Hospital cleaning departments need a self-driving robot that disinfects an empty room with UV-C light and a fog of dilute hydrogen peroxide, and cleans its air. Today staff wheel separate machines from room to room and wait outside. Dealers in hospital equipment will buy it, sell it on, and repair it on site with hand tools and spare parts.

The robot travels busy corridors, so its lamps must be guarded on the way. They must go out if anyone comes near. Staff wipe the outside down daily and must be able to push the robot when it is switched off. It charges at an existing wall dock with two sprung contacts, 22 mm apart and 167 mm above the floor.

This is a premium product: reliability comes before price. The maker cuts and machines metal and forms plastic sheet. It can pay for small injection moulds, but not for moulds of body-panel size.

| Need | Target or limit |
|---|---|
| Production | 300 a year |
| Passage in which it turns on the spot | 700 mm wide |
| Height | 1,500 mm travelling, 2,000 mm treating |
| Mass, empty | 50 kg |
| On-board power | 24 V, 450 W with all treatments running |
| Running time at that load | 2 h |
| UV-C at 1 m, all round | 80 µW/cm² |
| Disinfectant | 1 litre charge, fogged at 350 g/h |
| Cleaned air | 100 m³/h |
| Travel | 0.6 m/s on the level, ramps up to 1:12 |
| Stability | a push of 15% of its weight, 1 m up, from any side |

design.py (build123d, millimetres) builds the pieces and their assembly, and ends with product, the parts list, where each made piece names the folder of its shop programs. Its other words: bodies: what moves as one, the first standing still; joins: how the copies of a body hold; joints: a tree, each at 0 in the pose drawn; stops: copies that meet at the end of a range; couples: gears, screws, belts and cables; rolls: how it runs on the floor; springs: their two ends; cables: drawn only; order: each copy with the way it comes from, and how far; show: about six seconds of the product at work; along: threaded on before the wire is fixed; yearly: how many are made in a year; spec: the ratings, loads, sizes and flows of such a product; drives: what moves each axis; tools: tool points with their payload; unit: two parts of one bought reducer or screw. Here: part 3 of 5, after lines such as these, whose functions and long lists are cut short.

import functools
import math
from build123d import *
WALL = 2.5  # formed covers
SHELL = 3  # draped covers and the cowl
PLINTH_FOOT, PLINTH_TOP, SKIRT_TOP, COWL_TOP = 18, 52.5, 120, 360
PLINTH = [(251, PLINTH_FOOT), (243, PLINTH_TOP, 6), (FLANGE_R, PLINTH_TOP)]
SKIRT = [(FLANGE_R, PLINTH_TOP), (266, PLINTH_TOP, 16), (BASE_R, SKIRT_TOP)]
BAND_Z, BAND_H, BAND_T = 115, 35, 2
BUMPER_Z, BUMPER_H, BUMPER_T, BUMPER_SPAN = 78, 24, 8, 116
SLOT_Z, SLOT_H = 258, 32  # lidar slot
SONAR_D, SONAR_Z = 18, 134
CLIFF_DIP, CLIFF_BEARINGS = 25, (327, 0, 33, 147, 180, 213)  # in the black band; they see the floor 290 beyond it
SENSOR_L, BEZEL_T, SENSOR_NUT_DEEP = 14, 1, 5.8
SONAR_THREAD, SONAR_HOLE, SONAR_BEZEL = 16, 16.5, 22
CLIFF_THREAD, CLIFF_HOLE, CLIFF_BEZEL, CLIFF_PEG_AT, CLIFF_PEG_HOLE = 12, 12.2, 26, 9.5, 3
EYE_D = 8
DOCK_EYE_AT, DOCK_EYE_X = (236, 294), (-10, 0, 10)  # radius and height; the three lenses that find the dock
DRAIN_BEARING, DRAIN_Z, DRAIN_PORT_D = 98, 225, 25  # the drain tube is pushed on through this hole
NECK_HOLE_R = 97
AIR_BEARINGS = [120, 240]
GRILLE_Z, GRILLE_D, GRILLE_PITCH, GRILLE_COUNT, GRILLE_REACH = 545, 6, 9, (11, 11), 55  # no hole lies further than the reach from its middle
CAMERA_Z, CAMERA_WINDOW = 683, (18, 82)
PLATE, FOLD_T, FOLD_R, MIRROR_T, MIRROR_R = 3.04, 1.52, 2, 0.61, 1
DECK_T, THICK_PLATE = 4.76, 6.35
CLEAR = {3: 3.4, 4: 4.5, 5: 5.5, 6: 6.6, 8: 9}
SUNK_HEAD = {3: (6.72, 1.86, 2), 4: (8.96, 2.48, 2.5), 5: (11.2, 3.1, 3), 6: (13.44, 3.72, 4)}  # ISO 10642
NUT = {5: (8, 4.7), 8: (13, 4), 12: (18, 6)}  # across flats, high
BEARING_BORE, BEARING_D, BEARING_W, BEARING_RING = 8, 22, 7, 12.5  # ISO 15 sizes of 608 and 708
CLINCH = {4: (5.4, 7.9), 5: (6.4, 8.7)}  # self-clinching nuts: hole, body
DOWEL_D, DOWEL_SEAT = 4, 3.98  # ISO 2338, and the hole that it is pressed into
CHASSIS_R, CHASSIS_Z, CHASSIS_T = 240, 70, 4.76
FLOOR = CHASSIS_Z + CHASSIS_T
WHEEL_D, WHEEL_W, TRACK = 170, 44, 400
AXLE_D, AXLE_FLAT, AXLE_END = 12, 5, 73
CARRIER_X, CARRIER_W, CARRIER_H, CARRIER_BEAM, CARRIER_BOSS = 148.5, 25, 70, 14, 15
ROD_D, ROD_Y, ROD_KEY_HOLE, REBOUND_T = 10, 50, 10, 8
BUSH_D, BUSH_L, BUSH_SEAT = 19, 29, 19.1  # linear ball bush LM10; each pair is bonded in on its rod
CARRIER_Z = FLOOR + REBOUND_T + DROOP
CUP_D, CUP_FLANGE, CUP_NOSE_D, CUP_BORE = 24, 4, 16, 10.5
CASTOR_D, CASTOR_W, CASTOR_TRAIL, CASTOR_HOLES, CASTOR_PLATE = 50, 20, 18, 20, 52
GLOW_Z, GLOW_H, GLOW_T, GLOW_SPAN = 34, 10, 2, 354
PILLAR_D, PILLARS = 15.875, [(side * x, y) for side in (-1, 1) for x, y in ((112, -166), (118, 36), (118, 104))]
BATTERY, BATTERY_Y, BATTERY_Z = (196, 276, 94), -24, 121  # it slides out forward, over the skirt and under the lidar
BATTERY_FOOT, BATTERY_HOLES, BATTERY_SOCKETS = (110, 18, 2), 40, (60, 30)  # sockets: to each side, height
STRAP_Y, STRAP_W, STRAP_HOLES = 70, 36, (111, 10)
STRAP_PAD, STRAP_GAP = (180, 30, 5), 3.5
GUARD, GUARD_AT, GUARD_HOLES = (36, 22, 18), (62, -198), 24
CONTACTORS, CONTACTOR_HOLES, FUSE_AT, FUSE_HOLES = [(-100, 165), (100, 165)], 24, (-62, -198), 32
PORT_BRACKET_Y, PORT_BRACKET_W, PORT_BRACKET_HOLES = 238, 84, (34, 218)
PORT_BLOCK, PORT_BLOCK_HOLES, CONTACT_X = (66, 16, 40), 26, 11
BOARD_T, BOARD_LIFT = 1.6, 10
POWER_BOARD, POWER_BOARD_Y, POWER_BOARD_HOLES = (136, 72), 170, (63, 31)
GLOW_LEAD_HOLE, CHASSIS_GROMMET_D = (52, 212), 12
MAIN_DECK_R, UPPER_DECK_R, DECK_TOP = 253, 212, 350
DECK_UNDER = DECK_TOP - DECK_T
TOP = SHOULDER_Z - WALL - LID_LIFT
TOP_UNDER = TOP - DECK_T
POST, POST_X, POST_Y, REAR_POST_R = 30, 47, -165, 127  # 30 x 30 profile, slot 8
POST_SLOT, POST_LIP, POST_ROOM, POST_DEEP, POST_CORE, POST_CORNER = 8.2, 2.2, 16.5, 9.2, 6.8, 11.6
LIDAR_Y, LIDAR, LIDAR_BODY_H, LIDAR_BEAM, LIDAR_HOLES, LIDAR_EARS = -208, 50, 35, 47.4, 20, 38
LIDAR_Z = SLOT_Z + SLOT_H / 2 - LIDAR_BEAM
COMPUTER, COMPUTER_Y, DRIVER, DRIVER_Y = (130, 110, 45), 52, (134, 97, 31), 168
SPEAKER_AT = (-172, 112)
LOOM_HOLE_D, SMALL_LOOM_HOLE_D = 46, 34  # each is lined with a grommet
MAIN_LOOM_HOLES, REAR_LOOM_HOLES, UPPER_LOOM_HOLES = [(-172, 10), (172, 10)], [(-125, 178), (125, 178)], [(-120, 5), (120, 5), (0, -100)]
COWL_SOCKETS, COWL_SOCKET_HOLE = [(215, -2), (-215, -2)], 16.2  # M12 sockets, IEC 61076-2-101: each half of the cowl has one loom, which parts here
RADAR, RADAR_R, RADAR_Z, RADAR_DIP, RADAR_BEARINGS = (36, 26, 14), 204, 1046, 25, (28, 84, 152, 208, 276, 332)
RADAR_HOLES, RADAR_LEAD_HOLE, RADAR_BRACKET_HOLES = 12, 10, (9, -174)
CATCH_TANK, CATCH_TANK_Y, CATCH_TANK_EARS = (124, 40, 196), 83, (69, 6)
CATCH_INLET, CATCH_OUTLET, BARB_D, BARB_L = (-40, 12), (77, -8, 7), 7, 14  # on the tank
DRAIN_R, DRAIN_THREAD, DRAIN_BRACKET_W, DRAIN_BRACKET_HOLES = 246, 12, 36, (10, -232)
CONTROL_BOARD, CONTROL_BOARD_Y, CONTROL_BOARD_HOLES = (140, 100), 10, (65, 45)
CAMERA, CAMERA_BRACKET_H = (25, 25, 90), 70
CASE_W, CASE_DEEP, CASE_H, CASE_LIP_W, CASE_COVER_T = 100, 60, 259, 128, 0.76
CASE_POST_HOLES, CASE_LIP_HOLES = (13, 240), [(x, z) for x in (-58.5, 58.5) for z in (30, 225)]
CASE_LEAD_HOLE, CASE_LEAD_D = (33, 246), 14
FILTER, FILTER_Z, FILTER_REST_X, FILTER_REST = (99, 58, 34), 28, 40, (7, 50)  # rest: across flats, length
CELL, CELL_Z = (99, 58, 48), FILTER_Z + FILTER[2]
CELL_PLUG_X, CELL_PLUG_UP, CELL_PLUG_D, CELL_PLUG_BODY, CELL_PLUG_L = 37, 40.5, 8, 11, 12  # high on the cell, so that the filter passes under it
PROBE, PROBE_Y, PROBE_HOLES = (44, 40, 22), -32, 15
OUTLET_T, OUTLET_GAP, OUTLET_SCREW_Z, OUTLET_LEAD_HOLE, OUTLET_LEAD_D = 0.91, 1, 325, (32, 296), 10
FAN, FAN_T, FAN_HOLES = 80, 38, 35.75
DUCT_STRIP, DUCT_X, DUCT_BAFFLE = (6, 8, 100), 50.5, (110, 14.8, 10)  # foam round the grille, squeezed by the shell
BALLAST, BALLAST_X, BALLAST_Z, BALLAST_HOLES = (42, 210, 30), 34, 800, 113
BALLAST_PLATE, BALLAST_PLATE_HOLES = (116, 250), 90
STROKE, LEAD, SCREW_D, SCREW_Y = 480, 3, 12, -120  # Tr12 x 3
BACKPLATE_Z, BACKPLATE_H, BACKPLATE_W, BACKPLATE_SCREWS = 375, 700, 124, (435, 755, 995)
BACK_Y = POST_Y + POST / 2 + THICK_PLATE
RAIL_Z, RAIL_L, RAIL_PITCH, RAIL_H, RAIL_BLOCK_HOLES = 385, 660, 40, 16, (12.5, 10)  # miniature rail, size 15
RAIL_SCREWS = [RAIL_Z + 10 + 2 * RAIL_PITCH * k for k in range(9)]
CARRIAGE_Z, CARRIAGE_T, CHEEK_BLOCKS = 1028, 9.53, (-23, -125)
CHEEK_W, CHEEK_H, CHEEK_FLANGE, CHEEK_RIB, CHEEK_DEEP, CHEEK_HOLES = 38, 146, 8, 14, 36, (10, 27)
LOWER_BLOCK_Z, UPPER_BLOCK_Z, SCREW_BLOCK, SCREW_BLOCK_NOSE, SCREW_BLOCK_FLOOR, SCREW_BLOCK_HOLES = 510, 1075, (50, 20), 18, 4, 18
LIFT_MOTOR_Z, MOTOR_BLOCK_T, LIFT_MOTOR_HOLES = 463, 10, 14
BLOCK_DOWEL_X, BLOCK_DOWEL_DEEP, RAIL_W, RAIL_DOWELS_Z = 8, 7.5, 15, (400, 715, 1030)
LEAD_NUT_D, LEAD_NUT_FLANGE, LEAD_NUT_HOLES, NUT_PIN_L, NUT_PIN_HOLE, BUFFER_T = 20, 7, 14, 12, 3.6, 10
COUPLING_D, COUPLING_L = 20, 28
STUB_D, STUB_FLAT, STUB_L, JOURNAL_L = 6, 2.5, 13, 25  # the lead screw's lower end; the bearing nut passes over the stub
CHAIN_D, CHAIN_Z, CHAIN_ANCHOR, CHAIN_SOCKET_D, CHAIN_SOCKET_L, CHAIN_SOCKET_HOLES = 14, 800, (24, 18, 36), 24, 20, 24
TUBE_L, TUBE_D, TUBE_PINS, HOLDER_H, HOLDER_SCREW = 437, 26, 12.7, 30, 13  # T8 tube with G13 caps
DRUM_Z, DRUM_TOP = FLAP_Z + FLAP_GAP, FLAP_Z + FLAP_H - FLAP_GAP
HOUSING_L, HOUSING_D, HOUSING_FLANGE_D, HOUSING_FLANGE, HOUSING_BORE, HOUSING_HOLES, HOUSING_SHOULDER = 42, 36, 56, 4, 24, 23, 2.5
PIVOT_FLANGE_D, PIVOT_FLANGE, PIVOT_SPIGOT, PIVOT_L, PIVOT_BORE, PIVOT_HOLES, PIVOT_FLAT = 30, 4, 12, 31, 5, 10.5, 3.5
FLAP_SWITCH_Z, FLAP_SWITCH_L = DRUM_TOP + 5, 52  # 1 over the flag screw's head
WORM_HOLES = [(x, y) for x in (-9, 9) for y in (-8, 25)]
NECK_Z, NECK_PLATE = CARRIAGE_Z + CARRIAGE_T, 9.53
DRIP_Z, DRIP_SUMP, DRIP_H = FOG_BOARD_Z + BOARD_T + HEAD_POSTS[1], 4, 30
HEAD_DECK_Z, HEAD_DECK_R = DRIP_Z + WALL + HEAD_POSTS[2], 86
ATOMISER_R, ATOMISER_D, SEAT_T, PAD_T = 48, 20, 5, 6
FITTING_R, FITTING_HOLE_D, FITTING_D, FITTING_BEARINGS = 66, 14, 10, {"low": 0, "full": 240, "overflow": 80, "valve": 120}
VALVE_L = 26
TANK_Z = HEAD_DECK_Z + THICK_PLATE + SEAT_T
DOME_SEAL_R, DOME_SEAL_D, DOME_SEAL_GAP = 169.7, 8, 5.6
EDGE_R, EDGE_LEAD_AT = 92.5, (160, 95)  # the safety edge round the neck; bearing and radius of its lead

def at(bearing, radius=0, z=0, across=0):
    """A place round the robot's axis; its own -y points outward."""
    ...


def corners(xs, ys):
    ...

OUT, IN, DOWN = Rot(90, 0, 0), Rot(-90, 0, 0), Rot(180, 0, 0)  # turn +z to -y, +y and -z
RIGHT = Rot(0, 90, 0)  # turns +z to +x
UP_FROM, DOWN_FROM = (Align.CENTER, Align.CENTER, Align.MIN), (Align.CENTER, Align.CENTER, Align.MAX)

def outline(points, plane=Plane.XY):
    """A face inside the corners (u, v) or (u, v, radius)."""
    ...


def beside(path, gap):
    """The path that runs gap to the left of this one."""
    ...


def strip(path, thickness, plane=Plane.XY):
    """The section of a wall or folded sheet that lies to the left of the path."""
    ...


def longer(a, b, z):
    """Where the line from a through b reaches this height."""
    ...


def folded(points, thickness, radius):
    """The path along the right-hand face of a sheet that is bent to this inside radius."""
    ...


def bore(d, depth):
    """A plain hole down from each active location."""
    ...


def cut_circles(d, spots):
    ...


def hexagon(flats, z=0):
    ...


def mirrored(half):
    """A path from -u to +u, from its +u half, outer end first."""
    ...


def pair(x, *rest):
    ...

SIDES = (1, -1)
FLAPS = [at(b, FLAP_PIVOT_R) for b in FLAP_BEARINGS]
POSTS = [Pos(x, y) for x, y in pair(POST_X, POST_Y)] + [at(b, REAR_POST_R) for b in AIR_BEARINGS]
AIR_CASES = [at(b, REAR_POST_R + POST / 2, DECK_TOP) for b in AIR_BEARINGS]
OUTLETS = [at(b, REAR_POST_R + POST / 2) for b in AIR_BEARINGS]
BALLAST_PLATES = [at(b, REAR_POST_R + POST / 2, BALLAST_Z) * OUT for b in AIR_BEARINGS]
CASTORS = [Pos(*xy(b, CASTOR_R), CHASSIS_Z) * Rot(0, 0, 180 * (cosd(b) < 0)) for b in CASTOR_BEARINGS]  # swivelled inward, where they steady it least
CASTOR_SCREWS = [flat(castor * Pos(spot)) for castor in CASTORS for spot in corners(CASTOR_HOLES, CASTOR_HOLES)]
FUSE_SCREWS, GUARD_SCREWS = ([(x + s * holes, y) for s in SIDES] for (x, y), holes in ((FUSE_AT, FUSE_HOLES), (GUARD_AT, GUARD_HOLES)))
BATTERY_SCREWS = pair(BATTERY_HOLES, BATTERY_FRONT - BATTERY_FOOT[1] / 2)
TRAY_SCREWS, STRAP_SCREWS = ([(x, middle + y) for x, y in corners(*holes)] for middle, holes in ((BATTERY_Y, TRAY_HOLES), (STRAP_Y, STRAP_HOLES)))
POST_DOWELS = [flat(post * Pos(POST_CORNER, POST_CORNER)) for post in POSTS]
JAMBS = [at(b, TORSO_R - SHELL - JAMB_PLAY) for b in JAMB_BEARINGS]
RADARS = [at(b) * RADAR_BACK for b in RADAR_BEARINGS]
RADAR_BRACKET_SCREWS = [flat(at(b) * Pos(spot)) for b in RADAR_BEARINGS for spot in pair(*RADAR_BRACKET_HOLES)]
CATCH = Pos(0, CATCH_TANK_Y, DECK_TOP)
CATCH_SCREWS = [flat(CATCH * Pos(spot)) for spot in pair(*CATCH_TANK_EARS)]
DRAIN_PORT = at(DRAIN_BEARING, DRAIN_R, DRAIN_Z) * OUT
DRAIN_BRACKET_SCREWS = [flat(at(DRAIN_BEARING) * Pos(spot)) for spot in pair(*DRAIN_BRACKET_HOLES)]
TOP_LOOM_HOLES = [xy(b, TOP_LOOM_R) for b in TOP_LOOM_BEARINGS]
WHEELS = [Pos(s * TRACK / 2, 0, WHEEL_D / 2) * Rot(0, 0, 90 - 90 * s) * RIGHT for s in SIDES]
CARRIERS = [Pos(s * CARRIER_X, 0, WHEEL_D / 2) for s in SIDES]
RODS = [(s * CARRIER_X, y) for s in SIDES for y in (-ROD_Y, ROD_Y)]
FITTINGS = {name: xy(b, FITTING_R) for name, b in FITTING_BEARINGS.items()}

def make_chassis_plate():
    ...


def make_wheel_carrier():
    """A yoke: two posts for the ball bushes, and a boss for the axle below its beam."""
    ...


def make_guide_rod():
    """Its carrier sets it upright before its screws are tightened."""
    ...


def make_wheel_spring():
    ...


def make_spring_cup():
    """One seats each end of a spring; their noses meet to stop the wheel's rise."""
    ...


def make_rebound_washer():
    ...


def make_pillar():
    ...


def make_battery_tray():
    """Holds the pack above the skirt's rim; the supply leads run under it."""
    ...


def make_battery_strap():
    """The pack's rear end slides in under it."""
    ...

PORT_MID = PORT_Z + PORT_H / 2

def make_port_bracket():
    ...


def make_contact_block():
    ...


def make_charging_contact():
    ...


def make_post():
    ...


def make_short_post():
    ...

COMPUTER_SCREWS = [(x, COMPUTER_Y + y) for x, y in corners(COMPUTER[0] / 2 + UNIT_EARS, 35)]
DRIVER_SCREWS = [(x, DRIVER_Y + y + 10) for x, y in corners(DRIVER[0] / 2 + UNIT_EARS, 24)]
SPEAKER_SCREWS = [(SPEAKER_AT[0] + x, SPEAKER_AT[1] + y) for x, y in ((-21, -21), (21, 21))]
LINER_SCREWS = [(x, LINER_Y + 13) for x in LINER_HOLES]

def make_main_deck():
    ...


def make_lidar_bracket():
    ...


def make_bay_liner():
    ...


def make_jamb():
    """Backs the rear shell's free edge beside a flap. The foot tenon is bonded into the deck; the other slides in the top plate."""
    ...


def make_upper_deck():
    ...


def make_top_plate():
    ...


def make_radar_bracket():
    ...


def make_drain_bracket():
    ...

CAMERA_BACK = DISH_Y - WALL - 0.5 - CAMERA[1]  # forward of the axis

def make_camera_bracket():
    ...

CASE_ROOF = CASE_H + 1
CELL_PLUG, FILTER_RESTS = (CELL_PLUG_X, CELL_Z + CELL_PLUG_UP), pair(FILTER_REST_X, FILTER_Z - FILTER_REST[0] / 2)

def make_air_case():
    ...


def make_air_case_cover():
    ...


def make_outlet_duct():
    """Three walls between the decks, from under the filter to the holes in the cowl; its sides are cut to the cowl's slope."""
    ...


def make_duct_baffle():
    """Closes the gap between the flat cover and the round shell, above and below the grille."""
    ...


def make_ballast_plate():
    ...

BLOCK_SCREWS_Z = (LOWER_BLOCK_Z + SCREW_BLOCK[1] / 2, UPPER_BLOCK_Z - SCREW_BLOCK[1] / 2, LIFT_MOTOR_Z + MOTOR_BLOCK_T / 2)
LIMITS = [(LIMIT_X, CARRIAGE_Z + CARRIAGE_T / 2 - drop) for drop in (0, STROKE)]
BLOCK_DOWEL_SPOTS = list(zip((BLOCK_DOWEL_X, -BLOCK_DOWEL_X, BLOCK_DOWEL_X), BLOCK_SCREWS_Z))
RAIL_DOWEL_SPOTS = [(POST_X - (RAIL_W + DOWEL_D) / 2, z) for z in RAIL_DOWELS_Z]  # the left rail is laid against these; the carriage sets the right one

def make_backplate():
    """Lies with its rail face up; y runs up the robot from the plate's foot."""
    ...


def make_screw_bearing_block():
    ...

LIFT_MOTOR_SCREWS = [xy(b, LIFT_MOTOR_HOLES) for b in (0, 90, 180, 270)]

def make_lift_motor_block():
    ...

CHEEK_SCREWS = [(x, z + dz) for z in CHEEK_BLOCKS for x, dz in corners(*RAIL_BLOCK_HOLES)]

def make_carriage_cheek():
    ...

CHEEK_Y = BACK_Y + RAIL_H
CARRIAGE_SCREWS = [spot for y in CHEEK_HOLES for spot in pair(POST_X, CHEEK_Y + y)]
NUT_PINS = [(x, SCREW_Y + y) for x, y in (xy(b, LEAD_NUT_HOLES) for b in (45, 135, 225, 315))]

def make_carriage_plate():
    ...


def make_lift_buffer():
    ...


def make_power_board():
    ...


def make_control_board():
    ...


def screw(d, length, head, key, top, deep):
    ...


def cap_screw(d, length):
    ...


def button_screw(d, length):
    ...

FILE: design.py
@functools.cache
def sunk_screw(d, length):
    across, high, key = SUNK_HEAD[d]
    return screw(d, length, [(d / 2, -high), (across / 2, 0)], key, 0, 0.6 * high)


def set_screw(d, length):
    return screw(d, length, [(d / 2, 0)], d / 2, 0, 2 * d / 3)


def dowel(length):
    with BuildPart() as part:
        Cylinder(DOWEL_D / 2, length, align=UP_FROM)
        chamfer(part.edges().filter_by(GeomType.CIRCLE), 0.4)
    return part.part


def clinch_nut(d):
    return sleeve((CLINCH[d][0], -0.9, 0), (CLINCH[d][1], 0, 2), hole=d)


LUG_L, LUG_BARREL = 21.8, 5.6


def make_ring_lug():
    """The lead leaves along +y."""
    with BuildPart() as lug:
        with BuildSketch():
            Circle(4.75)
            Rectangle(4.8, 10, align=(Align.CENTER, Align.MIN))
            Circle(2.65, mode=Mode.SUBTRACT)
        extrude(amount=1)
        with Locations(Pos(0, LUG_L, LUG_BARREL / 2) * OUT):
            Cylinder(3.35, 13.5, align=UP_FROM)
    return lug.part


def make_tapping_screw():
    with BuildPart() as part:
        revolve(outline([(0, -6.5), (0.3, -6.5), (1.45, -4.2), (1.45, 0), (2.75, 0), (2.75, 1.4), (1.8, 2.4), (0, 2.4)], Plane.XZ), Axis.Z)
    return part.part


def nut(d, flats, high):
    with BuildPart() as part:
        extrude(hexagon(flats), amount=high)
        Hole(d / 2)
    return part.part


def standoff(d, length, stud):
    with BuildPart() as part:
        extrude(hexagon({3: 5.5, 4: 7}[d]), amount=length)
        Cylinder(d / 2, stud, align=DOWN_FROM)
        with Locations((0, 0, length)):
            bore(d, min(length - 2, 10))
    return part.part


def make_slot_nut():
    """Its back lies on z = 0, against the slot's lips; the slot runs along y."""
    with BuildPart() as part:
        extrude(outline([(-3.9, 1.4), (-3.9, 0), (-7.6, 0), (-7.6, -2.6), (-5.6, -4.6), (5.6, -4.6), (7.6, -2.6), (7.6, 0), (3.9, 0), (3.9, 1.4)], Plane.XZ), amount=9, both=True)
        Hole(2.5)
    return part.part


def sleeve(*steps, hole=0):
    """A round part from (diameter, z from, z to) steps."""
    with BuildPart() as part:
        for d, z0, z1 in steps:
            with Locations((0, 0, z0)):
                Cylinder(d / 2, z1 - z0, align=UP_FROM)
        if hole:
            Hole(hole / 2)
    return part.part


def make_bearing_inner():
    return sleeve((BEARING_RING, 0, BEARING_W), hole=BEARING_BORE)


def make_bearing_outer():
    return sleeve((BEARING_D, 0, BEARING_W), hole=BEARING_RING + 0.1)


def make_ball_bush():
    with BuildPart() as bush:
        Cylinder(BUSH_D / 2, BUSH_L, align=UP_FROM)
        chamfer(bush.edges().filter_by(GeomType.CIRCLE), 0.4)
        Hole(ROD_D / 2 + 0.02)
    return bush.part


def make_hub_stator():
    with BuildPart() as stator:
        add(sleeve((AXLE_D, -AXLE_END, 0), (20, CARRIER_X + CARRIER_W / 2 - TRACK / 2, 0), (120, -12, 12)))
        with Locations((-AXLE_FLAT - 2, 0, CARRIER_X - TRACK / 2)):
            Box(4, AXLE_D, 16, mode=Mode.SUBTRACT)
        with Locations(Pos(0, 0, -AXLE_END) * DOWN):  # the cable leaves through the axle
            bore(7, 10)
    return stator.part


def make_hub_rotor():
    with BuildPart() as rotor:
        Cylinder(69, WHEEL_W - 4)
        chamfer(rotor.edges().filter_by(GeomType.CIRCLE), 3)
        Cylinder(60.5, 24.2, mode=Mode.SUBTRACT)
        bore(20.1, WHEEL_W)
    return rotor.part


def make_tyre():
    with BuildPart() as tyre:
        revolve(outline([(69, -WHEEL_W / 2), (WHEEL_D / 2, -WHEEL_W / 2, 11), (WHEEL_D / 2, WHEEL_W / 2, 11), (69, WHEEL_W / 2)], Plane.XZ), Axis.Z)
    return tyre.part


CASTOR_AXLE = Pos(0, CASTOR_TRAIL, CASTOR_D / 2 - CHASSIS_Z) * RIGHT


def make_castor_plate():
    with BuildPart() as plate:
        with BuildSketch():
            RectangleRounded(CASTOR_PLATE, CASTOR_PLATE, 5)
            cut_circles(6.2, corners(CASTOR_HOLES, CASTOR_HOLES))
        extrude(amount=-2)
        add(sleeve((36, -5.9, -2), (8, -14, -2), (12, -14, -12.1)))  # upper race and king pin
    return plate.part


def make_castor_fork():
    z = CASTOR_D / 2 - CHASSIS_Z
    with BuildPart() as fork:
        extrude(outline([(-18, -10), (-18, -16), (CASTOR_TRAIL - 3, z - 9, 5), (CASTOR_TRAIL + 10, z - 5, 5), (18, -16), (18, -10)], Plane.YZ), amount=14.5, both=True)
        with Locations((0, 0, -12)):
            Box(25, 100, CHASSIS_Z, align=DOWN_FROM, mode=Mode.SUBTRACT)
        add(sleeve((40, -10, -6)))
        bore(8.2, 13)
        with Locations(CASTOR_AXLE):
            Cylinder(3, 30)
    return fork.part


def make_castor_wheel():
    with BuildPart() as wheel:
        Cylinder(CASTOR_D / 2, CASTOR_W)
        fillet(wheel.edges().filter_by(GeomType.CIRCLE), 3)
        Cylinder(7.5, 24.8)
        Hole(3.05)
    return wheel.part


def cased_unit(size, ears, hole, sockets=(), ear=1.5):
    """A box with flat fixing ears at these spots, and sockets (x, y, z, size) sunk into it."""
    with BuildPart() as unit:
        Box(*size, align=UP_FROM)
        fillet(unit.edges().filter_by(Axis.Z), 3)
        if ears:
            with BuildSketch():
                for x, y in ears:
                    with Locations((x, y)):
                        RectangleRounded(*((16, 12) if abs(x) > size[0] / 2 else (12, 20)), 2)
                cut_circles(hole, ears)
            extrude(amount=ear)
        for *spot, socket in sockets:
            with Locations(tuple(spot)):
                Box(*socket, mode=Mode.SUBTRACT)
    return unit.part


def make_battery():
    with BuildPart() as battery:
        Box(*BATTERY, align=UP_FROM)
        fillet(battery.edges().filter_by(Axis.X), 4)
        with Locations((0, -BATTERY[1] / 2)):
            width, reach, thick = BATTERY_FOOT
            Box(width, 2 * reach, thick, align=UP_FROM)
            with Locations(pair(BATTERY_HOLES, -reach / 2, thick)):
                bore(CLEAR[5], thick)
            with Locations(pair(BATTERY_SOCKETS[0], 0, BATTERY_SOCKETS[1])):  # keyed sockets: load and charge
                Box(22, 12, 12, mode=Mode.SUBTRACT)
        extrude(strip(folded(mirrored([(50, -BATTERY[1] / 2), (50, -BATTERY[1] / 2 - 28)]), 5, 6), 5, Plane.XY.offset(60)), amount=16)  # handle
    return battery.part


def make_contactor():
    with BuildPart() as contactor:
        with BuildSketch():
            SlotCenterToCenter(2 * CONTACTOR_HOLES, 12, rotation=90)
            cut_circles(CLEAR[4], [(0, s * CONTACTOR_HOLES) for s in SIDES])
        extrude(amount=3)
        Cylinder(19, 52, align=UP_FROM)
        with Locations(pair(9, 0, 52)):
            Cylinder(3, 8, align=UP_FROM)
    return contactor.part


def make_lidar():
    with BuildPart() as lidar:
        Box(LIDAR, LIDAR, LIDAR_BODY_H, align=UP_FROM)
        fillet(lidar.edges().filter_by(Axis.Z), 4)
        with Locations([Pos(0, s * LIDAR_HOLES) * DOWN for s in SIDES]):
            bore(3, 6)
        with Locations((0, 0, LIDAR_BODY_H)):
            Cone(23, 19, LIDAR_BODY_H, align=UP_FROM)
    return lidar.part


def make_depth_camera():
    width, deep, high = CAMERA
    with BuildPart() as camera:
        with BuildSketch():
            SlotOverall(high, width, rotation=90)
        extrude(amount=deep)
        with BuildSketch():
            SlotOverall(CAMERA_WINDOW[1] - 1, CAMERA_WINDOW[0] - 1, rotation=90)
        extrude(amount=deep + WALL + 1)
        with Locations([(0, y, deep + WALL + 1) for y in (-30, -10, 10, 30)]):  # two imagers, projector and colour lens
            bore(9, 1)
        with Locations([Pos(0, s * 22.5) * DOWN for s in SIDES]):
            bore(3, 5)
    return camera.part


def make_stop_body():
    return sleeve((22, -14, 0), (29.5, 0, 8), (18, 8, 14))


def make_stop_head():
    with BuildPart() as head:
        revolve(outline([(0, 14), (20, 14, 1.5), (20, 28, 8), (0, 30)], Plane.XZ), Axis.Z)
    return head.part


def make_stop_contacts():
    with BuildPart() as contacts:
        with Locations((0, 0, -14)):
            Box(28, 28, 26, align=DOWN_FROM)
    return contacts.part


def make_power_button():
    with BuildPart() as button:
        revolve(outline([(0, -24), (11, -24), (11, 0), (14, 0), (12.5, 2), (9.5, 2), (9.5, 1), (8.5, 1), (8.5, 2.5), (0, 2.5)], Plane.XZ), Axis.Z)
    return button.part

def make_chest_sonar():
    with BuildPart() as sonar:
        Cylinder(SONAR_D / 2 - 0.05, SENSOR_L, align=DOWN_FROM)
        bore(SONAR_D - 4, 0.6)
    return sonar.part


def make_sonar():
    with BuildPart() as sonar:
        add(sleeve((SONAR_THREAD, -SENSOR_L, 0), (SONAR_BEZEL, 0, BEZEL_T)))
        with Locations((0, 0, BEZEL_T)):
            bore(SONAR_D - 4, 0.6)
    return sonar.part


def make_cliff_sensor():
    with BuildPart() as sensor:
        add(sleeve((CLIFF_THREAD, -SENSOR_L, 0), (CLIFF_BEZEL, 0, BEZEL_T)))
        with Locations((0, CLIFF_PEG_AT)):
            Cylinder(CLIFF_PEG_HOLE / 2 - 0.05, BAND_T + SHELL, align=DOWN_FROM)
        with Locations(Pos(0, 0, BEZEL_T) * Rot(CLIFF_DIP, 0, 0)):
            Cylinder(3.5, 4.4, mode=Mode.SUBTRACT)
    return sensor.part


def make_radar():
    """Its back, with two inserts and the lead, lies on z = 0."""
    with BuildPart() as radar:
        add(cased_unit(RADAR, [], 0))
        with Locations([Pos(spot) * DOWN for spot in pair(RADAR_HOLES, 0)]):
            bore(3, 6)
    return radar.part


def make_air_probe():
    with BuildPart() as probe:
        add(cased_unit(PROBE, [], 0))
        with Locations([Pos(spot) * DOWN for spot in pair(PROBE_HOLES, 0)]):
            bore(3, 7)
    return probe.part


def make_catch_tank():
    """On top are the inlet, the vent and the float switch; an elbow at its foot lets it out."""
    x, y, z = CATCH_OUTLET
    with BuildPart() as tank:
        with BuildSketch():
            RectangleRounded(*CATCH_TANK[:2], 8)
        extrude(amount=CATCH_TANK[2])
        with BuildSketch():
            with Locations((0, CATCH_TANK_EARS[1])):
                SlotCenterToCenter(2 * CATCH_TANK_EARS[0], 12)
            cut_circles(CLEAR[4], pair(*CATCH_TANK_EARS))
        extrude(amount=3)
        for d, high, spot in ((BARB_D, BARB_L, CATCH_INLET), (14, 4, (0, 0)), (14, 6, (-CATCH_INLET[0], CATCH_INLET[1]))):
            with Locations((*spot, CATCH_TANK[2])):
                Cylinder(d / 2, high, align=UP_FROM)
        with Locations(Pos(0, y, z) * RIGHT):
            Cylinder(5, x + 5, align=UP_FROM)
        with Locations(Pos(x, y, z) * OUT):
            Cylinder(BARB_D / 2, BARB_L + 5, align=UP_FROM)
    return tank.part


def make_cowl_socket():
    with BuildPart() as socket:
        add(sleeve((20, 0, 4), (16, -15, 0), (8.4, -19, -15)))
        with Locations((0, 0, 4)):
            bore(12, 9)
            Cylinder(4.2, 9, align=DOWN_FROM)
    return socket.part


def make_proximity_switch():
    return sleeve((8, 0, FLAP_SWITCH_L))


def make_short_proximity_switch():
    return sleeve((8, 0, 26))


def arc_strip(section, span):
    with BuildPart() as part:
        revolve(at(-span / 2 - 90) * outline(section, Plane.XZ), Axis.Z, span)
    return part.part


def make_safety_edge():
    on = lambda z: SKIRT[1][0] + (SKIRT[2][0] - SKIRT[1][0]) * (z - PLINTH_TOP) / (SKIRT_TOP - PLINTH_TOP) + 0.05
    low, high = BUMPER_Z, BUMPER_Z + BUMPER_H
    return arc_strip([(on(low), low), (on(low) + BUMPER_T, low, 3), (on(low) + BUMPER_T, high, 3), (on(high), high)], BUMPER_SPAN)


def inside_plinth(z, gap=0):
    return (longer(*beside(PLINTH, WALL)[:2], z)[0] - gap, z)


def make_glow_strip():
    low, high = GLOW_Z, GLOW_Z + GLOW_H
    return arc_strip([inside_plinth(low, GLOW_T), inside_plinth(low, 0.05), inside_plinth(high, 0.05), inside_plinth(high, GLOW_T)], GLOW_SPAN)


def make_neck_edge():
    """Lines the shoulder's opening, and stops the lift before a finger is caught in a lamp recess."""
    with BuildPart() as edge:
        revolve(outline([(EDGE_R, -WALL), (NECK_HOLE_R - 0.05, -WALL), (NECK_HOLE_R - 0.05, 0), (NECK_HOLE_R + 3, 0), (NECK_HOLE_R + 3, 1), (EDGE_R, 1, 2)], Plane.XZ), Axis.Z)
    return edge.part


def grommet(hole, panel, wall=1, lip=2, high=1.2):
    """The panel's face lies on z = 0."""
    return sleeve((hole + 2 * lip, 0, high), (hole, -panel, 0), (hole + 2 * lip, -panel - high, -panel), hole=hole - 2 * wall)


def make_dock_receiver():
    with BuildPart() as receiver:
        with Locations((0, 0, -12)):
            Box(32, 10, 5, align=DOWN_FROM)
        with Locations([(x, 0) for x in DOCK_EYE_X]):
            Cylinder(EYE_D / 2 - 0.05, 12, align=DOWN_FROM)
    return receiver.part


def fan(size, thick, holes, hole):
    with BuildPart() as part:
        with BuildSketch():
            RectangleRounded(size, size, 4)
            Circle(size / 2 - 1.5, mode=Mode.SUBTRACT)
            Circle(size / 5)
            cut_circles(hole, corners(holes, holes))
        extrude(amount=thick)
        with Locations([Rot(0, 0, 360 / 7 * k) * Pos(size / 3, 0, thick / 2) * Rot(40, 0, 0) for k in range(7)]):
            Box(size / 3 - 2, size / 5, 1)
    return part.part


def make_plasma_cell():
    with BuildPart() as cell:
        Box(*CELL, align=UP_FROM)
        fillet(cell.edges().filter_by(Axis.Z), 2.5)
        with GridLocations(12, 1, 5, 1):  # air passes between the plates
            Box(10, CELL[1] - 10, CELL[2], align=UP_FROM, mode=Mode.SUBTRACT)
        with Locations(Pos(CELL_PLUG_X, CELL[1] / 2, CELL_PLUG_UP) * IN):  # floating socket
            bore(CELL_PLUG_BODY + 1, CELL_PLUG_L)
        with Locations((0, -CELL[1] / 2 - 6, CELL[2] / 2)):  # pull tab; the shut hatch stands 1 before it
            Box(24, 12, 3)
    return cell.part


def make_filter():
    with BuildPart() as cassette:
        Box(*FILTER, align=UP_FROM)
        fillet(cassette.edges().filter_by(Axis.Z), 2.5)
        with Locations(pair(9, -FILTER[1] / 2 + 11, FILTER[2])):  # two fingers pinch the rib between these hollows
            Box(15, 16, 10, align=DOWN_FROM, mode=Mode.SUBTRACT)
    return cassette.part


def rail_section(play):
    w, waist = RAIL_W / 2 + play, 6.3 + play
    side = [(w, -play), (w, 4.5), (waist, 5.8), (waist, 6.8), (w, 8), (w, 10 + play)]
    return outline(side + [(-x, y) for x, y in side[::-1]])


def make_rail():
    with BuildPart() as rail:
        extrude(rail_section(0), amount=RAIL_L)
        with Locations([Pos(0, 10, z) * IN for z in range(10, RAIL_L, RAIL_PITCH)]):
            bore(3.5, 10)
            bore(6, 4.5)
    return rail.part


def make_rail_block():
    with BuildPart() as block:
        with Locations((0, RAIL_H - 6)):
            Box(32, 12, 26.7)
            Box(31, 11, 42.1)
        extrude(rail_section(0.05), amount=25, both=True, mode=Mode.SUBTRACT)
        with Locations([Pos(x, RAIL_H, z) * IN for x, z in corners(*RAIL_BLOCK_HOLES)]):
            bore(3, 4.5)
    return block.part


SCREW_FOOT = LOWER_BLOCK_Z + SCREW_BLOCK_FLOOR + 2 * BEARING_W  # the screw's lower shoulder
UPPER_BEARING_Z = UPPER_BLOCK_Z - SCREW_BLOCK_FLOOR - BEARING_W
LIFT_COUPLING_Z = LIFT_MOTOR_Z + MOTOR_BLOCK_T + 1  # a key reaches both clamp screws


def make_lead_screw():
    top = UPPER_BEARING_Z - 1 - SCREW_FOOT
    with BuildPart() as spindle:
        add(sleeve((STUB_D, -JOURNAL_L - STUB_L, -JOURNAL_L), (BEARING_BORE, -JOURNAL_L, top + 10), (SCREW_D, 0, top)))
        with Locations((STUB_FLAT + 2, 0, -JOURNAL_L)):
            Box(4, STUB_D, STUB_L, align=DOWN_FROM, mode=Mode.SUBTRACT)
    return spindle.part


def make_lead_nut():
    with BuildPart() as part:
        add(sleeve((36, -LEAD_NUT_FLANGE, 0), (LEAD_NUT_D, 0, 15), hole=SCREW_D + 0.1))
        with Locations([(x, y - SCREW_Y) for x, y in NUT_PINS]):
            bore(3, LEAD_NUT_FLANGE)
    return part.part


def d_shaft(d, flat_at, z0, z1, flat_from):
    with BuildPart() as shaft:
        add(sleeve((d, z0, z1)))
        with Locations((flat_at + 2, 0, flat_from)):
            Box(4, d, z1 - flat_from, align=UP_FROM, mode=Mode.SUBTRACT)
    return shaft.part


def coupling(lower, upper):
    """Bores with a flat, each (diameter, to the flat, depth)."""
    with BuildPart() as part:
        Cylinder(COUPLING_D / 2, COUPLING_L, align=UP_FROM)
        add(d_shaft(lower[0], lower[1], 0, lower[2], 0), mode=Mode.SUBTRACT)
        add(d_shaft(upper[0], upper[1], COUPLING_L - upper[2], COUPLING_L, COUPLING_L - upper[2]), mode=Mode.SUBTRACT)
    return part.part


def make_lift_motor():
    with BuildPart() as motor:
        add(sleeve((36, -34, 0), (BEARING_D - 0.04, 0, 2), (35, -88, -34), (30, -100, -88)))
        with Locations((0, 0, 2)):
            bore(8.1, 14)
        with Locations(LIFT_MOTOR_SCREWS):
            bore(3, 7)
    return motor.part


def make_flap_motor():
    with BuildPart() as motor:
        with BuildSketch():
            with Locations((0, 8.5)):
                RectangleRounded(32, 46, 3)
        extrude(amount=-25)
        Cylinder(5, 0.8, align=UP_FROM)
        with Locations(Pos(0, 31.5, -12.6) * IN):
            Cylinder(12.2, 31, align=UP_FROM)
            Cylinder(10, 43, align=UP_FROM)  # encoder
        with Locations((0, 0, 1)):
            bore(6.1, 22)
        with Locations(WORM_HOLES):
            bore(3, 6)
    return motor.part


def make_tube():
    with BuildPart() as tube:
        Cylinder(TUBE_D / 2, TUBE_L - 24)
    return tube.part


def make_tube_caps():
    with BuildPart() as caps:
        with Locations(Pos(0, 0, TUBE_L / 2), Pos(0, 0, -TUBE_L / 2) * DOWN):
            Cylinder(TUBE_D / 2 - 0.5, 12, align=DOWN_FROM)
            with Locations(pair(TUBE_PINS / 2, 0)):
                Cylinder(1.2, 7.2, align=UP_FROM)
    return caps.part


def make_lamp_holder():
    """G13 twist lock: the pins go down the slot and turn in the ring, where sprung contacts grip them."""
    with BuildPart() as holder:
        extrude(outline([(-13, 0), (13, 0), (13, HOLDER_H + 13, 12), (-13, HOLDER_H + 13, 12)], Plane.YZ), amount=-10)
        with Locations((10, 0)):
            Box(20, 26, 4, align=UP_FROM)
        with BuildSketch(Plane.YZ):
            with Locations((0, HOLDER_H)):
                Circle(TUBE_PINS / 2 + 1.2)
                Circle(TUBE_PINS / 2 - 1.2, mode=Mode.SUBTRACT)
                with Locations((0, 4)):
                    Rectangle(2.8, 20)
        extrude(amount=-8, mode=Mode.SUBTRACT)
        with Locations((HOLDER_SCREW, 0, 4)):
            bore(CLEAR[4], 4)
    return holder.part


def make_atomiser():
    """Its silicone seat snaps into the tank's floor, which squeezes its wall by a sixth."""
    with BuildPart() as atomiser:
        add(sleeve((13.8, -4, 0), (28, 0, SEAT_T), (ATOMISER_D + 1, SEAT_T, SEAT_T + WALL), (ATOMISER_D + 3, SEAT_T + WALL, SEAT_T + WALL + 1.5)))
        with Locations((0, 0, SEAT_T + WALL + 1.5)):
            bore(15, 4.5)
    return atomiser.part


def make_drain_valve():
    """Its spigot is pushed up through deck and grommet, and the barb holds it."""
    deck = HEAD_DECK_Z - TANK_Z
    return sleeve((FITTING_D + 0.8, WALL + 1.5, WALL + 2.5), (FITTING_D, deck, WALL + 1.5), (20, deck - VALVE_L, deck), (7, deck - VALVE_L - 6, deck - VALVE_L), hole=4)


def make_dome_seal():
    with BuildPart() as seal:
        Torus(DOME_SEAL_R, DOME_SEAL_D / 2)
    return seal.part


def make_speaker():
    with BuildPart() as speaker:
        with BuildSketch():
            RectangleRounded(52, 52, 5)
            cut_circles(CLEAR[3], corners(21, 21))
        extrude(amount=2)
        Cone(24, 14, 12, align=UP_FROM)
        Cylinder(15, 20, align=UP_FROM)
    return speaker.part


def make_chain_socket():
    with BuildPart() as socket:
        with BuildSketch():
            SlotCenterToCenter(2 * CHAIN_SOCKET_HOLES, 12)
            cut_circles(CLEAR[3], pair(CHAIN_SOCKET_HOLES, 0))
        extrude(amount=-2)
        Cylinder(CHAIN_SOCKET_D / 2, 2 * CHAIN_SOCKET_L)
    return socket.part


def about(centre, spots):
    return [(x - centre[0], y - centre[1]) for x, y in spots]


# ======== Where the copies of several pieces go
HOUSINGS = [flap * end for flap in FLAPS for end in (Pos(0, 0, DECK_TOP), Pos(0, 0, TOP_UNDER) * Rot(0, 180, 0))]
END_PLATES = [flap * end for flap in FLAPS for end in (Pos(0, 0, DRUM_Z + THICK_PLATE) * Rot(0, 180, 0), Pos(0, 0, DRUM_TOP - THICK_PLATE))]
FLAP_BEARING_SEATS = [housing * Pos(0, 0, HOUSING_L - BEARING_W) for housing in HOUSINGS]
THRUST_SEATS = [Pos(0, SCREW_Y, SCREW_FOOT - k * BEARING_W) for k in (2, 1)]
SPRING_SEATS = [Pos(x, y, CARRIER_Z + CARRIER_H + CUP_FLANGE) for x, y in RODS]
CELL_PLUGS = [case * Pos(CELL_PLUG[0], -FOLD_T, CELL_PLUG[1]) * OUT for case in AIR_CASES]
AIR_PROBE = AIR_CASES[0] * Pos(0, PROBE_Y, CASE_ROOF) * DOWN  # ahead of cell and filter, in air that comes straight from the room
DUCTS = [case * Pos(0, -CASE_DEEP - CASE_COVER_T, GRILLE_Z - DECK_TOP) for case in AIR_CASES]
FITTED = {name: Pos(*spot, TANK_Z) for name, spot in FITTINGS.items()} | {"drain": Pos(0, 0, DRIP_Z - DRIP_SUMP)}
STUDS = [Pos(x, PORT_BRACKET_Y, PORT_MID) * OUT for x in (-CONTACT_X, CONTACT_X)]
LUGS = [stud * Pos(0, 0, 1 + NUT[5][1]) for stud in STUDS]  # each is clamped between two nuts, so that no plastic bears the contact's pressure
BALLASTS = [plate * Pos(x, 0, PLATE) for plate in BALLAST_PLATES for x in (-BALLAST_X, BALLAST_X)]
POWER_BOARD_SPOTS = [(x, POWER_BOARD_Y + y) for x, y in corners(*POWER_BOARD_HOLES)]
CONTROL_BOARD_SPOTS = [(x, CONTROL_BOARD_Y + y) for x, y in corners(*CONTROL_BOARD_HOLES)]
BACKPLATE_SPOTS = [(x, z) for x in (-POST_X, POST_X) for z in BACKPLATE_SCREWS]
POST_FRONT, POST_BACK = POST_Y - POST / 2, POST_Y + POST / 2
CHAIN_END = at(AIR_BEARINGS[1], REAR_POST_R - POST / 2, CHAIN_Z) * IN  # on the post's inner face; its y points down
CHAIN_EAR = (0, -CHAIN_ANCHOR[2] / 2 - 8)
SLOT_NUTS = ([CHAIN_END * Pos(*CHAIN_EAR, -POST_LIP)] + [Pos(x, POST_BACK - POST_LIP, z) * IN for x, z in BACKPLATE_SPOTS] + [Pos(x, POST_FRONT + POST_LIP, CAMERA_Z) * OUT for x in (-POST_X, POST_X)]
             + [at(b, REAR_POST_R + POST / 2 - POST_LIP, z) * OUT for b in AIR_BEARINGS for z in (*(DECK_TOP + z for z in CASE_POST_HOLES), BALLAST_Z - BALLAST_PLATE_HOLES, BALLAST_Z + BALLAST_PLATE_HOLES)]
             + [outlet * Pos(0, POST_LIP, OUTLET_SCREW_Z) * OUT for outlet in OUTLETS])


if __name__ == "__main__":

    def copies(piece, places):
        return [place * piece for place in places]

    def level(z, spots, turn=Location()):
        return [Pos(x, y, z) * turn for x, y in spots]

    bearing_inner, bearing_outer, slot_nut = make_bearing_inner(), make_bearing_outer(), make_slot_nut()
    ballast = cased_unit(BALLAST, [(0, s * BALLAST_HOLES) for s in SIDES], CLEAR[3], [(0, s * BALLAST[1] / 2, 19, (24, 12, 10)) for s in SIDES])
    eye = sleeve((EYE_D - 0.1, -12, 0))
    assembly = Compound(children=[
        # Chassis and running gear
        Pos(0, 0, CHASSIS_Z) * make_chassis_plate(),  # Chassis plate-1
        *copies(make_castor_plate(), CASTORS),  # Castor plate
        *copies(make_castor_fork(), CASTORS),  # Castor fork
        *copies(make_castor_wheel(), [castor * CASTOR_AXLE for castor in CASTORS]),  # Castor wheel
        *copies(button_screw(5, 8), level(CHASSIS_Z - 2, CASTOR_SCREWS, DOWN)),  # Castor screw, thread lock
        *copies(make_guide_rod(), level(FLOOR, RODS)),  # Guide rod
        *copies(button_screw(5, 16), level(CHASSIS_Z, RODS, DOWN) + level(SLOT_Z, RODS)),  # Rod screw, thread lock
        *copies(make_wheel_carrier(), CARRIERS),  # Wheel carrier
        *copies(make_ball_bush(), [Pos(x, y, CARRIER_Z + z) for x, y in RODS for z in (0, CARRIER_H - BUSH_L)]),  # Linear ball bush
        *copies(make_hub_stator(), WHEELS),  # Hub motor stator
        *copies(make_hub_rotor(), WHEELS),  # Hub motor rotor
        *copies(make_tyre(), WHEELS),  # Tyre
        *copies(nut(AXLE_D, *NUT[12]), [wheel * Pos(0, 0, CARRIER_X - CARRIER_W / 2 - TRACK / 2) * DOWN for wheel in WHEELS]),  # Axle nut, thread lock
        *copies(set_screw(6, 16), [carrier * Pos(0, 0, AXLE_FLAT + 16) for carrier in CARRIERS]),  # Axle set screw, thread lock
        *copies(make_rebound_washer(), level(FLOOR, RODS)),  # Rebound washer
        *copies(make_wheel_spring(), SPRING_SEATS),  # Wheel spring
        *copies(make_spring_cup(), level(CARRIER_Z + CARRIER_H, RODS) + level(SLOT_Z - PLATE, RODS, DOWN)),  # Spring cup
        # Supply
        Pos(0, 0, FLOOR) * make_battery_tray(),  # Battery tray-1
        *copies(clinch_nut(5), level(BATTERY_Z - FOLD_T, BATTERY_SCREWS, DOWN)),  # Tray nut
        Pos(0, BATTERY_Y, BATTERY_Z) * make_battery(),  # Battery-1
        *copies(button_screw(5, 8), level(BATTERY_Z + BATTERY_FOOT[2], BATTERY_SCREWS)),  # Battery screw, nylon patch
        Pos(0, STRAP_Y, FLOOR) * make_battery_strap(),  # Battery strap-1
        Pos(0, STRAP_Y, BATTERY_Z + BATTERY[2] + STRAP_GAP) * Box(*STRAP_PAD, align=DOWN_FROM),  # Strap pad-1
        *copies(button_screw(5, 8), level(FLOOR + FOLD_T, TRAY_SCREWS + STRAP_SCREWS)),  # Strap screw, thread lock
        *copies(make_contactor(), level(FLOOR, CONTACTORS)),  # Contactor
        *copies(button_screw(4, 8), level(FLOOR + 3, [(x, y + s * CONTACTOR_HOLES) for x, y in CONTACTORS for s in SIDES])),  # Contactor screw, thread lock
        Pos(*FUSE_AT, FLOOR) * cased_unit((50, 20, 24), pair(FUSE_HOLES, 0), CLEAR[4]),  # Main fuse-1
        Pos(*GUARD_AT, FLOOR) * cased_unit(GUARD, about(GUARD_AT, GUARD_SCREWS), CLEAR[4]),  # Charge guard-1
        *copies(button_screw(4, 6), level(FLOOR + 1.5, FUSE_SCREWS + GUARD_SCREWS)),  # Fuse screw, thread lock
        Pos(*GLOW_LEAD_HOLE, FLOOR) * grommet(CHASSIS_GROMMET_D, CHASSIS_T, 1.8),  # Chassis grommet-1
        *copies(standoff(3, BOARD_LIFT, 5), level(FLOOR, POWER_BOARD_SPOTS) + level(DECK_TOP, CONTROL_BOARD_SPOTS)),  # Board standoff
        Pos(0, POWER_BOARD_Y, FLOOR + BOARD_LIFT) * make_power_board(),  # Power board-1
        *copies(button_screw(3, 6), level(FLOOR + BOARD_LIFT + BOARD_T, POWER_BOARD_SPOTS) + level(DECK_TOP + BOARD_LIFT + BOARD_T, CONTROL_BOARD_SPOTS)),  # Board screw
        Pos(0, PORT_BRACKET_Y, FLOOR) * make_port_bracket(),  # Port bracket-1
        *copies(button_screw(4, 8), level(FLOOR + PLATE, pair(*PORT_BRACKET_HOLES))),  # Port bracket screw, thread lock
        Pos(0, PORT_BRACKET_Y, PORT_MID) * IN * make_contact_block(),  # Contact block-1
        *copies(button_screw(4, 12), level(PORT_MID, pair(PORT_BLOCK_HOLES, PORT_BRACKET_Y - PLATE), OUT)),  # Contact block screw
        *copies(make_charging_contact(), level(PORT_MID, pair(CONTACT_X, PORT_BRACKET_Y + PORT_BLOCK[1]), IN)),  # Charging contact
        *copies(sleeve((15, 0, 1), hole=5.3), STUDS),  # Contact washer
        *copies(make_ring_lug(), LUGS),  # Contact lug
        *copies(sleeve((9.2, 0, 1.2), hole=5.1), [lug * Pos(0, 0, 1) for lug in LUGS]),  # Contact lock washer
        *copies(nut(5, *NUT[5]), [stud * Pos(0, 0, 1) for stud in STUDS] + [lug * Pos(0, 0, 2.2) for lug in LUGS]),  # Contact nut
        # Main deck
        *copies(make_pillar(), level(FLOOR, PILLARS)),  # Pillar
        *copies(button_screw(6, 16), level(SLOT_Z, PILLARS)),  # Pillar screw, thread lock
        *copies(sunk_screw(6, 16), level(CHASSIS_Z, PILLARS, DOWN)),  # Pillar foot screw, thread lock
        Pos(0, 0, SLOT_Z - PLATE) * make_main_deck(),  # Main deck-1
        *copies(grommet(LOOM_HOLE_D, PLATE), level(SLOT_Z, MAIN_LOOM_HOLES)),  # Main deck grommet
        *copies(grommet(SMALL_LOOM_HOLE_D, PLATE), level(SLOT_Z, REAR_LOOM_HOLES)),  # Rear grommet
        *copies(make_cowl_socket(), level(SLOT_Z - PLATE, COWL_SOCKETS, DOWN)),  # Cowl socket
        *copies(nut(16, 19, 3), level(SLOT_Z, COWL_SOCKETS)),  # Cowl socket nut
        Pos(0, LIDAR_Y, LIDAR_Z) * make_lidar(),  # Lidar scanner-1
        Pos(0, LIDAR_Y, LIDAR_Z) * make_lidar_bracket(),  # Lidar bracket-1
        *copies(button_screw(3, 6), level(LIDAR_Z - FOLD_T, [(0, LIDAR_Y + s * LIDAR_HOLES) for s in SIDES], DOWN)),  # Lidar screw
        *copies(button_screw(3, 6), level(SLOT_Z - PLATE - FOLD_T, pair(LIDAR_EARS, LIDAR_Y), DOWN)),  # Lidar bracket screw, thread lock
        Pos(0, 0, SLOT_Z) * make_bay_liner(),  # Bay liner-1
        *copies(button_screw(3, 6), level(SLOT_Z + FOLD_T, LINER_SCREWS)),  # Liner screw, thread lock
        Pos(0, COMPUTER_Y, SLOT_Z) * cased_unit(COMPUTER, about((0, COMPUTER_Y), COMPUTER_SCREWS), CLEAR[3], [(s * COMPUTER[0] / 2, -12, 26, (12, 44, 14)) for s in SIDES]),  # Computer-1
        Pos(0, DRIVER_Y, SLOT_Z) * cased_unit(DRIVER, about((0, DRIVER_Y), DRIVER_SCREWS), CLEAR[3], [(s * DRIVER[0] / 2, 10, 18, (12, 34, 12)) for s in SIDES]),  # Wheel driver-1
        *copies(button_screw(3, 6), level(SLOT_Z + 1.5, COMPUTER_SCREWS + DRIVER_SCREWS)),  # Unit screw, thread lock
        Pos(*SPEAKER_AT, SLOT_Z) * make_speaker(),  # Speaker-1
        *copies(button_screw(3, 6), level(SLOT_Z + 2, SPEAKER_SCREWS)),  # Speaker screw
        at(DRAIN_BEARING) * make_drain_bracket(),  # Drain bracket-1
        *copies(button_screw(3, 6), level(SLOT_Z - PLATE - FOLD_T, DRAIN_BRACKET_SCREWS, DOWN)),  # Drain bracket screw, thread lock
        DRAIN_PORT * sleeve((BARB_D, -10 - BARB_L, -10), (DRAIN_THREAD, -10, 0), (17, 0, 2), (10, 2, 12)),  # Drain coupling-1
        DRAIN_PORT * Pos(0, 0, -FOLD_T) * DOWN * nut(DRAIN_THREAD, 17, 4),  # Drain coupling nut-1
        *copies(make_outlet_duct(), OUTLETS),  # Outlet duct
        *copies(button_screw(5, 8), [outlet * Pos(0, -OUTLET_T, OUTLET_SCREW_Z) * OUT for outlet in OUTLETS]),  # Outlet duct screw, thread lock
        OUTLETS[1] * Pos(OUTLET_LEAD_HOLE[0], -OUTLET_T, OUTLET_LEAD_HOLE[1]) * OUT * grommet(OUTLET_LEAD_D, OUTLET_T, 1.5, 1),  # Speaker lead grommet-1
        # Torso frame
        *copies(make_short_post(), [Pos(0, 0, SLOT_Z) * post for post in POSTS]),  # Short post
        Pos(0, 0, DECK_UNDER) * make_upper_deck(),  # Upper deck-1
        *copies(grommet(LOOM_HOLE_D, DECK_T), level(DECK_TOP, UPPER_LOOM_HOLES)),  # Upper deck grommet
        *copies(grommet(SMALL_LOOM_HOLE_D, DECK_T), [Pos(0, POST_Y, DECK_TOP)] + level(TOP, TOP_LOOM_HOLES)),  # Loom grommet
        *copies(make_post(), [Pos(0, 0, DECK_TOP) * post for post in POSTS]),  # Post
        *copies(cap_screw(8, 110), [Pos(0, 0, SLOT_Z - PLATE) * post * DOWN for post in POSTS]),  # Post bolt
        *copies(slot_nut, SLOT_NUTS),  # Slot nut
        *copies(dowel(12), level(DECK_TOP - DECK_T / 2 - 6, POST_DOWELS) + level(TOP - 12, POST_DOWELS)),  # Post dowel
        *copies(make_jamb(), [jamb * Pos(0, 0, DECK_TOP) * Plane.YZ.location for jamb in JAMBS]),  # Jamb
        Pos(0, 0, TOP_UNDER) * make_top_plate(),  # Top plate-1
        *copies(cap_screw(8, 20), [Pos(0, 0, TOP) * post for post in POSTS]),  # Top plate screw, thread lock
        *copies(make_radar_bracket(), [at(b) for b in RADAR_BEARINGS]),  # Radar bracket
        *copies(button_screw(3, 6), level(TOP_UNDER - FOLD_T, RADAR_BRACKET_SCREWS, DOWN)),  # Radar bracket screw, nylon patch
        *copies(make_radar(), RADARS),  # Presence radar
        *copies(button_screw(3, 6), [radar * Pos(spot) * DOWN for radar in RADARS for spot in pair(RADAR_HOLES, 0, -FOLD_T)]),  # Radar screw, nylon patch
        CATCH * make_catch_tank(),  # Catch tank-1
        *copies(button_screw(4, 8), level(DECK_TOP + 3, CATCH_SCREWS)),  # Catch tank screw, nylon patch
        Pos(0, CONTROL_BOARD_Y, DECK_TOP + BOARD_LIFT) * make_control_board(),  # Control board-1
        Pos(0, POST_FRONT, CAMERA_Z) * make_camera_bracket(),  # Camera bracket-1
        *copies(button_screw(5, 8), level(CAMERA_Z, pair(POST_X, POST_FRONT - FOLD_T), OUT)),  # Camera bracket screw, thread lock
        Pos(0, -CAMERA_BACK, CAMERA_Z) * OUT * make_depth_camera(),  # Depth camera-1
        *copies(button_screw(3, 6), [Pos(0, FOLD_T - CAMERA_BACK, CAMERA_Z + s * 22.5) * IN for s in SIDES]),  # Camera screw
        # Air modules and ballasts
        *copies(make_air_case(), AIR_CASES),  # Air case
        *copies(grommet(CASE_LEAD_D, FOLD_T, 2, 1), [case * Pos(CASE_LEAD_HOLE[0], -FOLD_T, CASE_LEAD_HOLE[1]) * OUT for case in AIR_CASES]),  # Fan lead grommet
        *copies(button_screw(5, 8), [case * Pos(0, -FOLD_T, z) * OUT for case in AIR_CASES for z in CASE_POST_HOLES]),  # Air case screw, thread lock
        *copies(make_plasma_cell(), [case * Pos(0, -FOLD_T - CELL[1] / 2, CELL_Z) for case in AIR_CASES]),  # Plasma cell
        *copies(sleeve((CELL_PLUG_D, -8, 0), (CELL_PLUG_BODY, 0, CELL_PLUG_L)), CELL_PLUGS),  # Cell plug
        *copies(nut(CELL_PLUG_D, 11, 3), [plug * Pos(0, 0, -FOLD_T) * DOWN for plug in CELL_PLUGS]),  # Cell plug nut
        *copies(nut(4, *FILTER_REST), [case * Pos(x, -FOLD_T, z) * OUT for case in AIR_CASES for x, z in FILTER_RESTS]),  # Filter rest
        *copies(button_screw(4, 8), [case * Pos(x, 0, z) * IN for case in AIR_CASES for x, z in FILTER_RESTS]),  # Filter rest screw
        *copies(make_air_case_cover(), AIR_CASES),  # Air case cover

        *copies(make_tapping_screw(), [case * Pos(x, -CASE_DEEP - CASE_COVER_T, z) * OUT for case in AIR_CASES for x, z in CASE_LIP_HOLES]),  # Air cover screw
        *copies(fan(FAN, FAN_T, FAN_HOLES, 4), [case * Pos(0, -CASE_DEEP, GRILLE_Z - DECK_TOP) * IN for case in AIR_CASES]),  # Air fan
        *copies(button_screw(4, 8), [case * Pos(x, -CASE_DEEP - CASE_COVER_T, GRILLE_Z - DECK_TOP + z) * OUT for case in AIR_CASES for x, z in corners(FAN_HOLES, FAN_HOLES)]),  # Air fan screw
        AIR_PROBE * make_air_probe(),  # Air probe-1
        *copies(button_screw(3, 6), [AIR_PROBE * Pos(spot) * DOWN for spot in pair(PROBE_HOLES, 0, -CASE_COVER_T)]),  # Probe screw
        *copies(Box(*DUCT_STRIP), [duct * Pos(s * DUCT_X, -DUCT_STRIP[1] / 2) for duct in DUCTS for s in SIDES]),  # Duct strip
        *copies(make_duct_baffle(), [duct * Pos(0, 0, z) for duct in DUCTS for z in (DUCT_STRIP[2] / 2, -DUCT_STRIP[2] / 2 - DUCT_BAFFLE[2])]),  # Duct baffle
        *copies(make_filter(), [case * Pos(0, -FILTER[1] / 2 - 2, FILTER_Z) for case in AIR_CASES]),  # Filter
        *copies(make_ballast_plate(), BALLAST_PLATES),  # Ballast plate
        *copies(button_screw(5, 10), [plate * Pos(0, s * BALLAST_PLATE_HOLES, PLATE) for plate in BALLAST_PLATES for s in SIDES]),  # Ballast plate screw, thread lock
        *copies(ballast, [BALLASTS[k] for k in (0, 1, 3)]),  # Twin ballast
        BALLASTS[2] * ballast,  # Triple ballast-1
        *copies(button_screw(3, 6), [place * Pos(0, s * BALLAST_HOLES, 1.5) for place in BALLASTS for s in SIDES]),  # Ballast screw, thread lock
        # Lift
        Pos(0, BACK_Y, BACKPLATE_Z) * Rot(0, 0, 180) * OUT * make_backplate(),  # Backplate-1
        *copies(sunk_screw(5, 12), [Pos(x, BACK_Y, z) * IN for x, z in BACKPLATE_SPOTS]),  # Backplate screw
        *copies(dowel(8), [Pos(x, BACK_Y + 3, z) * OUT for x, z in RAIL_DOWEL_SPOTS]),  # Rail dowel
        *copies(dowel(12), [Pos(x, POST_BACK, z) * IN for x, z in BLOCK_DOWEL_SPOTS]),  # Block dowel
        *copies(make_rail(), level(RAIL_Z, pair(POST_X, BACK_Y))),  # Lift rail
        *copies(cap_screw(3, 10), [Pos(x, BACK_Y + 5.5, z) * IN for x in (-POST_X, POST_X) for z in RAIL_SCREWS]),  # Rail screw
        *copies(make_rail_block(), [Pos(x, BACK_Y, CARRIAGE_Z + z) for x in (-POST_X, POST_X) for z in CHEEK_BLOCKS]),  # Rail block
        *copies(make_carriage_cheek(), level(CARRIAGE_Z, pair(POST_X, CHEEK_Y))),  # Carriage cheek
        *copies(cap_screw(3, 12), [Pos(x + u, CHEEK_Y + CHEEK_FLANGE, CARRIAGE_Z + z) * IN for x in (-POST_X, POST_X) for u, z in CHEEK_SCREWS]),  # Cheek screw
        Pos(0, 0, CARRIAGE_Z) * make_carriage_plate(),  # Carriage plate-1
        *copies(cap_screw(5, 20), level(NECK_Z, CARRIAGE_SCREWS)),  # Carriage screw
        Pos(0, SCREW_Y, LIFT_MOTOR_Z) * make_lift_motor_block(),  # Lift motor block-1
        Pos(0, SCREW_Y, LIFT_MOTOR_Z) * make_lift_motor(),  # Lift motor-1
        Pos(0, SCREW_Y, LIFT_MOTOR_Z) * d_shaft(8, PIVOT_FLAT, -11.9, 20, 5),  # Lift motor shaft-1
        *copies(button_screw(3, 16), [Pos(x, SCREW_Y + y, LIFT_MOTOR_Z + MOTOR_BLOCK_T) for x, y in LIFT_MOTOR_SCREWS]),  # Lift motor screw
        Pos(0, SCREW_Y, LIFT_COUPLING_Z) * coupling((8, PIVOT_FLAT, 13), (STUB_D, STUB_FLAT, 12)),  # Lift coupling-1
        *copies(make_screw_bearing_block(), [Pos(0, SCREW_Y, LOWER_BLOCK_Z), Pos(0, SCREW_Y, UPPER_BLOCK_Z) * Rot(0, 180, 0)]),  # Screw bearing block
        *copies(cap_screw(5, 16), [Pos(x, POST_BACK, z) * OUT for z in BLOCK_SCREWS_Z for x in (-SCREW_BLOCK_HOLES, SCREW_BLOCK_HOLES)]),  # Lift block screw
        *copies(bearing_inner, THRUST_SEATS),  # Thrust bearing inner ring
        *copies(bearing_outer, THRUST_SEATS),  # Thrust bearing outer ring
        Pos(0, SCREW_Y, SCREW_FOOT) * make_lead_screw(),  # Lead screw-1
        Pos(0, SCREW_Y, CARRIAGE_Z) * make_lead_nut(),  # Lead nut-1
        *copies(set_screw(3, NUT_PIN_L), level(CARRIAGE_Z - LEAD_NUT_FLANGE, NUT_PINS, DOWN)),  # Lead nut pin, thread lock
        *copies(sleeve((12, -6, 0), hole=8.1), THRUST_SEATS[:1] + FLAP_BEARING_SEATS[::2]),  # Bearing spacer
        THRUST_SEATS[0] * Pos(0, 0, -6) * DOWN * nut(8, *NUT[8]),  # Bearing nut, thread lock-1
        *copies(make_lift_buffer(), [Pos(0, SCREW_Y, LOWER_BLOCK_Z + SCREW_BLOCK[1]), Pos(0, SCREW_Y, UPPER_BLOCK_Z - SCREW_BLOCK[1] - BUFFER_T)]),  # Lift buffer
        *copies(make_short_proximity_switch(), [Pos(x, BACK_Y + 2.5, z) * OUT for x, z in LIMITS]),  # Lift limit switch
        CHAIN_END * cased_unit([CHAIN_ANCHOR[k] for k in (0, 2, 1)], [CHAIN_EAR], CLEAR[5]),  # Chain anchor-1
        CHAIN_END * Pos(*CHAIN_EAR, 1.5) * button_screw(5, 8),  # Chain anchor screw, thread lock-1
        Pos(0, 0, CARRIAGE_Z) * make_chain_socket(),  # Chain socket-1
        *copies(button_screw(3, 8), level(CARRIAGE_Z - 2, pair(CHAIN_SOCKET_HOLES, 0), DOWN)),  # Chain socket screw
        # Flaps
        *copies(make_flap_motor(), [flap * Pos(0, 0, DECK_UNDER) for flap in FLAPS]),  # Flap motor
